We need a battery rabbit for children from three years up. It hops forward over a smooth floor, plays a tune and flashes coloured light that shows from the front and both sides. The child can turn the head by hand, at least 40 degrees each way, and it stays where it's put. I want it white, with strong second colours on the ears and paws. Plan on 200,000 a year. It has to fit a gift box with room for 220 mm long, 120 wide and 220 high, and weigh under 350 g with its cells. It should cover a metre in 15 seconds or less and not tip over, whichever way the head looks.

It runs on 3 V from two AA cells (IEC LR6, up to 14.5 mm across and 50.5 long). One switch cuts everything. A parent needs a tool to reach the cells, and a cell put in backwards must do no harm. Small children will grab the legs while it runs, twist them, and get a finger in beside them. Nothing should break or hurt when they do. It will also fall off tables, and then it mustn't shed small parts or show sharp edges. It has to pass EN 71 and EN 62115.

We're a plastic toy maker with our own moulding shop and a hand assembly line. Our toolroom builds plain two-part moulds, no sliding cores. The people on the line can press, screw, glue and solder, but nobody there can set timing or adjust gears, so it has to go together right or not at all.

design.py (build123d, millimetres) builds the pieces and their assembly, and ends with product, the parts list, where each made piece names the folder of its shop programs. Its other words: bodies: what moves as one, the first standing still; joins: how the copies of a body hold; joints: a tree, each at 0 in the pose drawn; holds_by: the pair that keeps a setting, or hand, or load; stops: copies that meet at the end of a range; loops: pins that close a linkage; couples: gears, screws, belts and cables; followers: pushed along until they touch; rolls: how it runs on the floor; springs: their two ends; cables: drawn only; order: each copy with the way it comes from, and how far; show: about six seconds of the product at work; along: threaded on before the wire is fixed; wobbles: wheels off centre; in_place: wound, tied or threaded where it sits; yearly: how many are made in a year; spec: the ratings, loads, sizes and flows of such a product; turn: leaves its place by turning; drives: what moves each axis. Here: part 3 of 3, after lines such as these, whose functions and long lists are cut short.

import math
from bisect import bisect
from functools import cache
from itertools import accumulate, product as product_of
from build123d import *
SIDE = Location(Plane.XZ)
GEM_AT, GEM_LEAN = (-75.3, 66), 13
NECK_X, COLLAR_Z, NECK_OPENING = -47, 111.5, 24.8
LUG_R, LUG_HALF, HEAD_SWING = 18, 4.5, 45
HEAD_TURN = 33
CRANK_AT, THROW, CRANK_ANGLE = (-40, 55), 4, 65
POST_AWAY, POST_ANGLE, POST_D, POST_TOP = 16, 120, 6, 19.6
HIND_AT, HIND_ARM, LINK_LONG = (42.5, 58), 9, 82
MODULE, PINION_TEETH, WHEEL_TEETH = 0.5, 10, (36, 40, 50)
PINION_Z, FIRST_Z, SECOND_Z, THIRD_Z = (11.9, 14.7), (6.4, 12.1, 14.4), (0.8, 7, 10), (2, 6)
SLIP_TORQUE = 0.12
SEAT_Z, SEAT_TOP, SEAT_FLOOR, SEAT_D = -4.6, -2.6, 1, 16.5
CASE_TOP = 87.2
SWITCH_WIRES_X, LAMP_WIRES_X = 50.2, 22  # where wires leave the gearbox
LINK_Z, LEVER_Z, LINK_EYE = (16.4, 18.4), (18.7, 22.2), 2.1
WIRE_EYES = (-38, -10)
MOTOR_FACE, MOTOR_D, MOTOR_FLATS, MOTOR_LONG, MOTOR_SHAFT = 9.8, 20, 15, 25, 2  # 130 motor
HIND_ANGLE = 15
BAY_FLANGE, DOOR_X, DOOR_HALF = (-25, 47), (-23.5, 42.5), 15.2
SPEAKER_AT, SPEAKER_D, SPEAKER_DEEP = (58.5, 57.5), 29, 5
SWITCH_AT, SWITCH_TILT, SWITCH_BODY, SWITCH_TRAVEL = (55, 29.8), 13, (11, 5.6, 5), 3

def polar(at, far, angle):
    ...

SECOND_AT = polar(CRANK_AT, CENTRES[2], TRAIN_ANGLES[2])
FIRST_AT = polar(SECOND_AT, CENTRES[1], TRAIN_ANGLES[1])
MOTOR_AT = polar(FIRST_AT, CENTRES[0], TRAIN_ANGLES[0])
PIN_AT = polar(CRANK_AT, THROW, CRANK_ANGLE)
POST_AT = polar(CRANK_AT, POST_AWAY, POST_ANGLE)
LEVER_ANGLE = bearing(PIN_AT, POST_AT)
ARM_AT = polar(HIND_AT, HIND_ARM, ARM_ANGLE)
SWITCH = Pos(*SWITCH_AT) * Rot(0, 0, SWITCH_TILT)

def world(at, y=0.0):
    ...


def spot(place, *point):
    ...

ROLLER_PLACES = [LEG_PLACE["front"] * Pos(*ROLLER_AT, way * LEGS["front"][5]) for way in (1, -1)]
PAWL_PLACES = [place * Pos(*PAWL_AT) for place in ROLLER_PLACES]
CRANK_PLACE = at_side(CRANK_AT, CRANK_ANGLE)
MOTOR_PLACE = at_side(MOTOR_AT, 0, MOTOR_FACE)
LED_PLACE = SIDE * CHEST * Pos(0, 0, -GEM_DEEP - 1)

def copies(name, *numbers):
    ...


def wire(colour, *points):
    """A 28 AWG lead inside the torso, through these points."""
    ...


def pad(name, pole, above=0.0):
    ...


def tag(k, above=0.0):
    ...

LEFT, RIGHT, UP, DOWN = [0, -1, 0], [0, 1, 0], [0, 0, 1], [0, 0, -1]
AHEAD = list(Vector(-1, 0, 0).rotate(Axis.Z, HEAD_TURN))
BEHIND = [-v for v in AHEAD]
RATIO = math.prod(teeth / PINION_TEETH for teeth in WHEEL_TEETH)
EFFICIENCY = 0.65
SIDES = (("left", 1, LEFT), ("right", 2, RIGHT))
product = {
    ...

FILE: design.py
    "joins": [
        ["Pinion-1", "Motor shaft-1", "press"], ["Clutch hub-1", "Crank shaft-1", "press"], ["Spring seat-1", "Clutch hub-1", "press"],
        ["Thermal cutout-1", "Motor-1", "glue"],
        ["LED-1", "Gem-1", "glue"], *[[pin, "Gearbox right-1", "press"] for pin in copies("Gear pin", 1, 2)],
        *[join for side, n, _ in SIDES for join in (
            [f"Window-{n}", f"Torso {side}-1", "glue"], [f"Insert {side}-1", f"Ear {side}-1", "glue"],
            [f"Crank-{n}", "Crank shaft-1", "press"], [f"Hind lever-{n}", "Hind axle-1", "press"],
            [f"Cap-{n}", f"Front leg {side}-1", "glue"], [f"Cap-{n + 2}", f"Hind leg {side}-1", "glue"], [f"Tyre-{n}", f"Roller-{n}", "press"],
            [f"Front paw-{n}", f"Front leg {side}-1", "glue"], [f"Hind paw-{n}", f"Hind leg {side}-1", "glue"],
            [f"Front sole-{n}", f"Front paw-{n}", "glue"], [f"Hind sole-{n}", f"Hind paw-{n}", "glue"])],
    ],
    "joints": [
        {"name": "crank", "type": "hinge", "on": "torso", "moves": "crank", "at": world(CRANK_AT), "axis": LEFT},
        {"name": "second gear", "type": "hinge", "on": "torso", "moves": "second gear", "at": world(SECOND_AT, -SECOND_Z[1]), "axis": LEFT},
        {"name": "first gear", "type": "hinge", "on": "torso", "moves": "first gear", "at": world(FIRST_AT, -FIRST_Z[1]), "axis": LEFT},
        {"name": "rotor", "type": "hinge", "on": "torso", "moves": "rotor", "at": world(MOTOR_AT), "axis": LEFT},
        {"name": "hips", "type": "hinge", "on": "torso", "moves": "hind legs", "at": world(HIND_AT), "axis": LEFT},
        *[{"name": f"shoulder {side}", "type": "hinge", "on": "crank", "moves": f"front leg {side}", "at": world(PIN_AT, way[1] * LEVER_Z[1]), "axis": LEFT}
          for side, _, way in SIDES],
        *[{"name": f"link {side}", "type": "hinge", "on": "crank", "moves": f"link {side}", "at": world(PIN_AT, way[1] * sum(LINK_Z) / 2), "axis": LEFT}
          for side, _, way in SIDES],
        *[{"name": f"roller {side}", "type": "hinge", "on": f"front leg {side}", "moves": f"roller {side}", "at": spot(ROLLER_PLACES[n - 1], 0, 0, 0),
           "axis": LEFT} for side, n, _ in SIDES],
        *[{"name": f"pawl {side}", "type": "hinge", "on": f"front leg {side}", "moves": f"pawl {side}", "at": spot(PAWL_PLACES[n - 1], 0, 0, 0),
           "axis": LEFT, "range": [-2, 8]} for side, n, _ in SIDES],
        {"name": "neck", "type": "hinge", "on": "torso", "moves": "head", "at": [NECK_X, 0, COLLAR_Z], "axis": UP,
         "range": [-HEAD_SWING - HEAD_TURN, HEAD_SWING - HEAD_TURN],
         "holds_by": ["Friction ring-1", "Skull-1"]},
        {"name": "switch", "type": "slide", "on": "torso", "moves": "knob", "at": world(SWITCH_AT), "axis": world(polar((0, 0), -1, SWITCH_TILT)),
         "range": [0, SWITCH_TRAVEL],  # off at the rear; forward, over the two wired pins, it is on
         "holds_by": ["Switch knob-1", "Switch-1"]},
    ],
    "stops": [
        *[{"joint": "neck", "at": way * HEAD_SWING - HEAD_TURN, "between": ["Skull-1", half]} for way, half in ((1, "Torso left-1"), (-1, "Torso right-1"))],
        *[{"joint": "switch", "at": at, "between": ["Switch knob-1", "Switch-1"]} for at in (0, SWITCH_TRAVEL)],
    ],
    "loops": [
        *[{"type": "slot", "between": [f"front leg {side}", "torso"], "at": world(POST_AT, way[1] * (LINK_Z[0] + POST_TOP) / 2), "axis": LEFT,
           "along": world(polar((0, 0), 1, LEVER_ANGLE))} for side, _, way in SIDES],
        *[{"between": [f"link {side}", "hind legs"], "at": world(ARM_AT, way[1] * sum(LINK_Z) / 2), "axis": LEFT} for side, _, way in SIDES],
    ],
    "couples": [
        {"follows": "second gear", "drive": "crank", "ratio": -WHEEL_TEETH[2] / PINION_TEETH, "between": ["Second gear-1", "Crank gear-1"]},
        {"follows": "first gear", "drive": "second gear", "ratio": -WHEEL_TEETH[1] / PINION_TEETH, "between": ["First gear-1", "Second gear-1"]},
        {"follows": "rotor", "drive": "first gear", "ratio": -WHEEL_TEETH[0] / PINION_TEETH, "between": ["Pinion-1", "First gear-1"]},
    ],
    "followers": [{"joint": f"pawl {side}", "between": [f"Pawl-{n}", f"Roller-{n}"], "toward": -1} for side, n, _ in SIDES],
    "springs": [{"copy": "Clutch spring-1", "from": ["crank", spot(CRANK_PLACE, 0, 0, SEAT_Z)], "to": ["crank", spot(CRANK_PLACE, 0, 0, THIRD_Z[0])]}],
    # It hops 55 mm a crank turn: the rollers run forward while the hind toes push, then lock and drag the hind paws up.
    # The rollers are true, but their legs ride 4 mm off centre on the crank, so the body rises and falls; the travel comes in hops, not evenly
    "rolls": {"along": [-1, 0, 0], "wheels": [[f"roller {side}", f"Tyre-{n}"] for side, n, _ in SIDES], "wobbles": True},
    "drives": [{"joint": "crank", "by": ["Motor-1", "Motor shaft-1"], "rated": round(0.001 * RATIO * EFFICIENCY, 3),
                "peak": SLIP_TORQUE, "speed": 7500 * 6 / RATIO}],
    # One rail: two AA cells, 3 V, 0.45 A on average over a hop with sound and light. The plus lead passes the slide switch, which is the stop
    # and cuts everything, then a resettable fuse on the board (holds 0.5 A, trips at 1 A). A held leg slips the clutch, and the motor runs on
    # at 0.4 A. If the gears jam, or it is switched on against a held leg and stalls, 2.65 ohm in all draw 1.1 A, 1.2 A with the sound, and the fuse opens.
    # Part-used cells may not open it; then the thermal cut-out on the motor's can does. Behind the fuse a transistor blocks reversed polarity.
    # The motor hangs on the fused rail; the melody chip drives the speaker through a transistor (0.25 A peak), four LEDs on the board's arms
    # behind the windows, and the LED in the gem (220 ohm, 5 mA each at most). There is no brake, encoder or sensor.
    # The leads are soldered on the bench, before motor, cell box, board and speaker are laid into the gearbox, as in all such toys.
    "cables": [
        wire("red", tag(0), tag(0, 1.5), (41.5, -5, 52.6), (47, -1.2, 51.5), (SWITCH_WIRES_X, -1.2, 46), (SWITCH_WIRES_X, -1.2, 41),
             spot(SIDE * SWITCH, -3, 8.5, 0.4)),
        wire("red", spot(SIDE * SWITCH, 0, 8.5, -0.4), (51.5, 1.2, 39.6), (SWITCH_WIRES_X, 1.2, 43), (49.5, 1.2, 48), (44.5, 1, 52), (38, -0.5, 52.8), (30, -4, 56),
             pad("supply", 2, 3.5), pad("supply", 2)),
        wire("black", tag(1), tag(1, 2), (35, 3, 54), (25, -9, 55), pad("supply", 1, 3.5), pad("supply", 1)),
        wire("red", pad("motor", 1), pad("motor", 1, 4), (4.5, 3, 68), spot(MOTOR_PLACE, MOTOR_FLATS / 2 + 0.7, 3, -8.5)),  # to the thermal cut-out
        wire("blue", pad("motor", 2), pad("motor", 2, 4), (4.5, 12, MOTOR_AT[1] - 8.5), spot(MOTOR_PLACE, MOTOR_FLATS / 2 + 2, -3.5, 2.3 - MOTOR_LONG)),
        *[wire("yellow", pad("speaker", pole), pad("speaker", pole, 4), (24, y, 58.5), (34, y, 60.7), (42.5, y, 63), (SPEAKER_AT[0] - SPEAKER_DEEP, y, 63))
          for pole, y in ((1, -2), (2, 2))],
        *[wire(colour, pad("lamp", pole), pad("lamp", pole, 4), (LAMP_WIRES_X, y + 1, 66), (LAMP_WIRES_X, y, 72), (LAMP_WIRES_X, y, 77),
               (14, y, 84), (2, y, CASE_TOP + 1.6), *[(x, y, CASE_TOP + 1.3) for x in WIRE_EYES[::-1]], (-47, y, CASE_TOP + 1.6),
               (-57, y, 81), (-58.5, y, 73), spot(LED_PLACE, -2 * y, 0, -4))
          for colour, pole, y in (("orange", 1, -0.6), ("white", 2, 0.6))],
    ],
    "order": [
        *[{"group": f"ear {side}", "steps": [{"put": [f"Ear {side}-1"]}, {"put": [f"Insert {side}-1"], "from": AHEAD, "travel": 15}]} for side, *_ in SIDES],
        *[step for side, n, _ in SIDES for step in (
            {"group": f"roller {side}", "steps": [{"put": [f"Roller-{n}"]}, {"put": [f"Tyre-{n}"], "from": RIGHT, "travel": 15}]},
            {"group": f"front leg {side}", "steps": [{"put": [f"Front sole-{n}"]},
                *[{"put": [name], "from": UP, "travel": 20} for name in (f"@roller {side}", f"Pawl-{n}", f"Front paw-{n}", f"Front leg {side}-1")]]},
            {"group": f"hind leg {side}", "steps": [{"put": [f"Hind sole-{n}"]},
                *[{"put": [name], "from": world(polar((0, 0), 1, 90 + HIND_ANGLE)), "travel": 20} for name in (f"Hind paw-{n}", f"Hind leg {side}-1")]]})],
        {"group": "motor", "steps": [{"put": ["Motor-1", "Motor shaft-1"]}, {"put": ["Thermal cutout-1"], "from": [1, 0, 0], "travel": 10},
                                     {"put": ["Pinion-1"], "from": LEFT, "travel": 12}]},
        {"group": "crank shaft", "steps": [{"put": ["Clutch hub-1"]}, {"put": ["Crank shaft-1"], "from": LEFT, "travel": 30},
                                           *[{"put": [name], "from": RIGHT, "travel": 25} for name in ("Crank gear-1", "Clutch spring-1", "Spring seat-1")]]},
        {"group": "cell box", "steps": [{"put": ["Cell box-1"]}, {"put": ["Cell bridge-1", *copies("Cell contact", 1, 2)], "from": DOWN, "travel": 25}]},
        {"group": "gem", "steps": [{"put": ["Gem-1"]}, {"put": ["LED-1"], "from": world(polar((0, 0), 1, GEM_LEAN)), "travel": 10}]},
        {"group": "drive", "steps": [
            {"put": ["Gearbox right-1"]},
            *[{"put": names, "from": LEFT, "travel": 45} for names in (copies("Gear pin", 1, 2), ["@motor"], ["@crank shaft"], ["Second gear-1"], ["First gear-1"],
                                                                       ["@cell box"], ["Board-1"], ["Speaker-1"], ["Gearbox left-1"])],
            {"put": copies("Short screw", 1, 2, 3, 4), "from": RIGHT, "travel": 25},
            *[{"put": [f"Crank-{n}"], "from": way, "travel": 20} for _, n, way in SIDES],
            *[{"put": [f"Link-{n}"], "from": way, "travel": 20} for _, n, way in SIDES],
            {"put": ["Hind lever-1"], "from": LEFT, "travel": 25}, {"put": ["Hind axle-1"], "from": RIGHT, "travel": 60},
            {"put": ["Hind lever-2"], "from": RIGHT, "travel": 35},
            *[{"put": [f"{name}-{n}"], "from": way, "travel": 20} for _, n, way in SIDES for name in ("Front lever", "Guide screw")]]},
        {"group": "switch", "steps": [{"put": ["Switch-1", "Switch knob-1"]}]},
        {"put": ["Torso left-1"]},
        *[{"put": [name], "from": RIGHT, "travel": 70} for name in ("@drive", "@switch", "@gem", "Back cover-1", "Torso right-1")],
        {"put": copies("Long screw", 1, 2, 3, 4), "from": RIGHT, "travel": 40},
        *[{"put": [f"Window-{n}"], "from": way, "travel": 15} for _, n, way in SIDES],
        {"put": ["Friction ring-1"], "in_place": "opened"},  # a closed ring, stretched over lug and flange
        {"put": ["Skull-1"], "path": [[17.5 * v for v in BEHIND], [0, 0, 30]]},
        *[{"put": [name], "from": AHEAD, "travel": 50} for name in ("@ear left", "@ear right", "Face shell-1")],
        {"put": copies("Long screw", 5, 6, 7, 8), "from": BEHIND, "travel": 55},
        *[{"put": names, "from": way, "travel": 25} for side, n, way in SIDES
          for names in ([f"@front leg {side}"], [f"@hind leg {side}"], copies("Short screw", 4 + n, 6 + n), copies("Cap", n, n + 2))],
        *[{"put": [name], "from": DOWN, "travel": 25} for name in copies("Cell", 1, 2)],
        {"put": ["Door-1"], "turn": {"at": [DOOR_X[1], 0, 27], "axis": LEFT, "angle": 14}, "path": [[-4, 0, -1.5], [0, 0, -15]]},
        {"put": ["Door screw-1"], "from": DOWN, "travel": 18},
    ],
    "show": [
        {"move": {"switch": SWITCH_TRAVEL}, "seconds": 0.3}, {"light": True, "seconds": 0.2},
        {"move": {"crank": 1080, "roll": 165}, "seconds": 1.8, "steady": True},
        {"move": {"neck": -2 * HEAD_TURN}, "seconds": 0.9},
        {"move": {"crank": 2160, "roll": 330}, "seconds": 1.8, "steady": True},
        {"move": {"neck": 0}, "seconds": 0.9},
    ],
    "spec": {"grams": 270, "volts": 3, "size": [None, None, 200]},
}
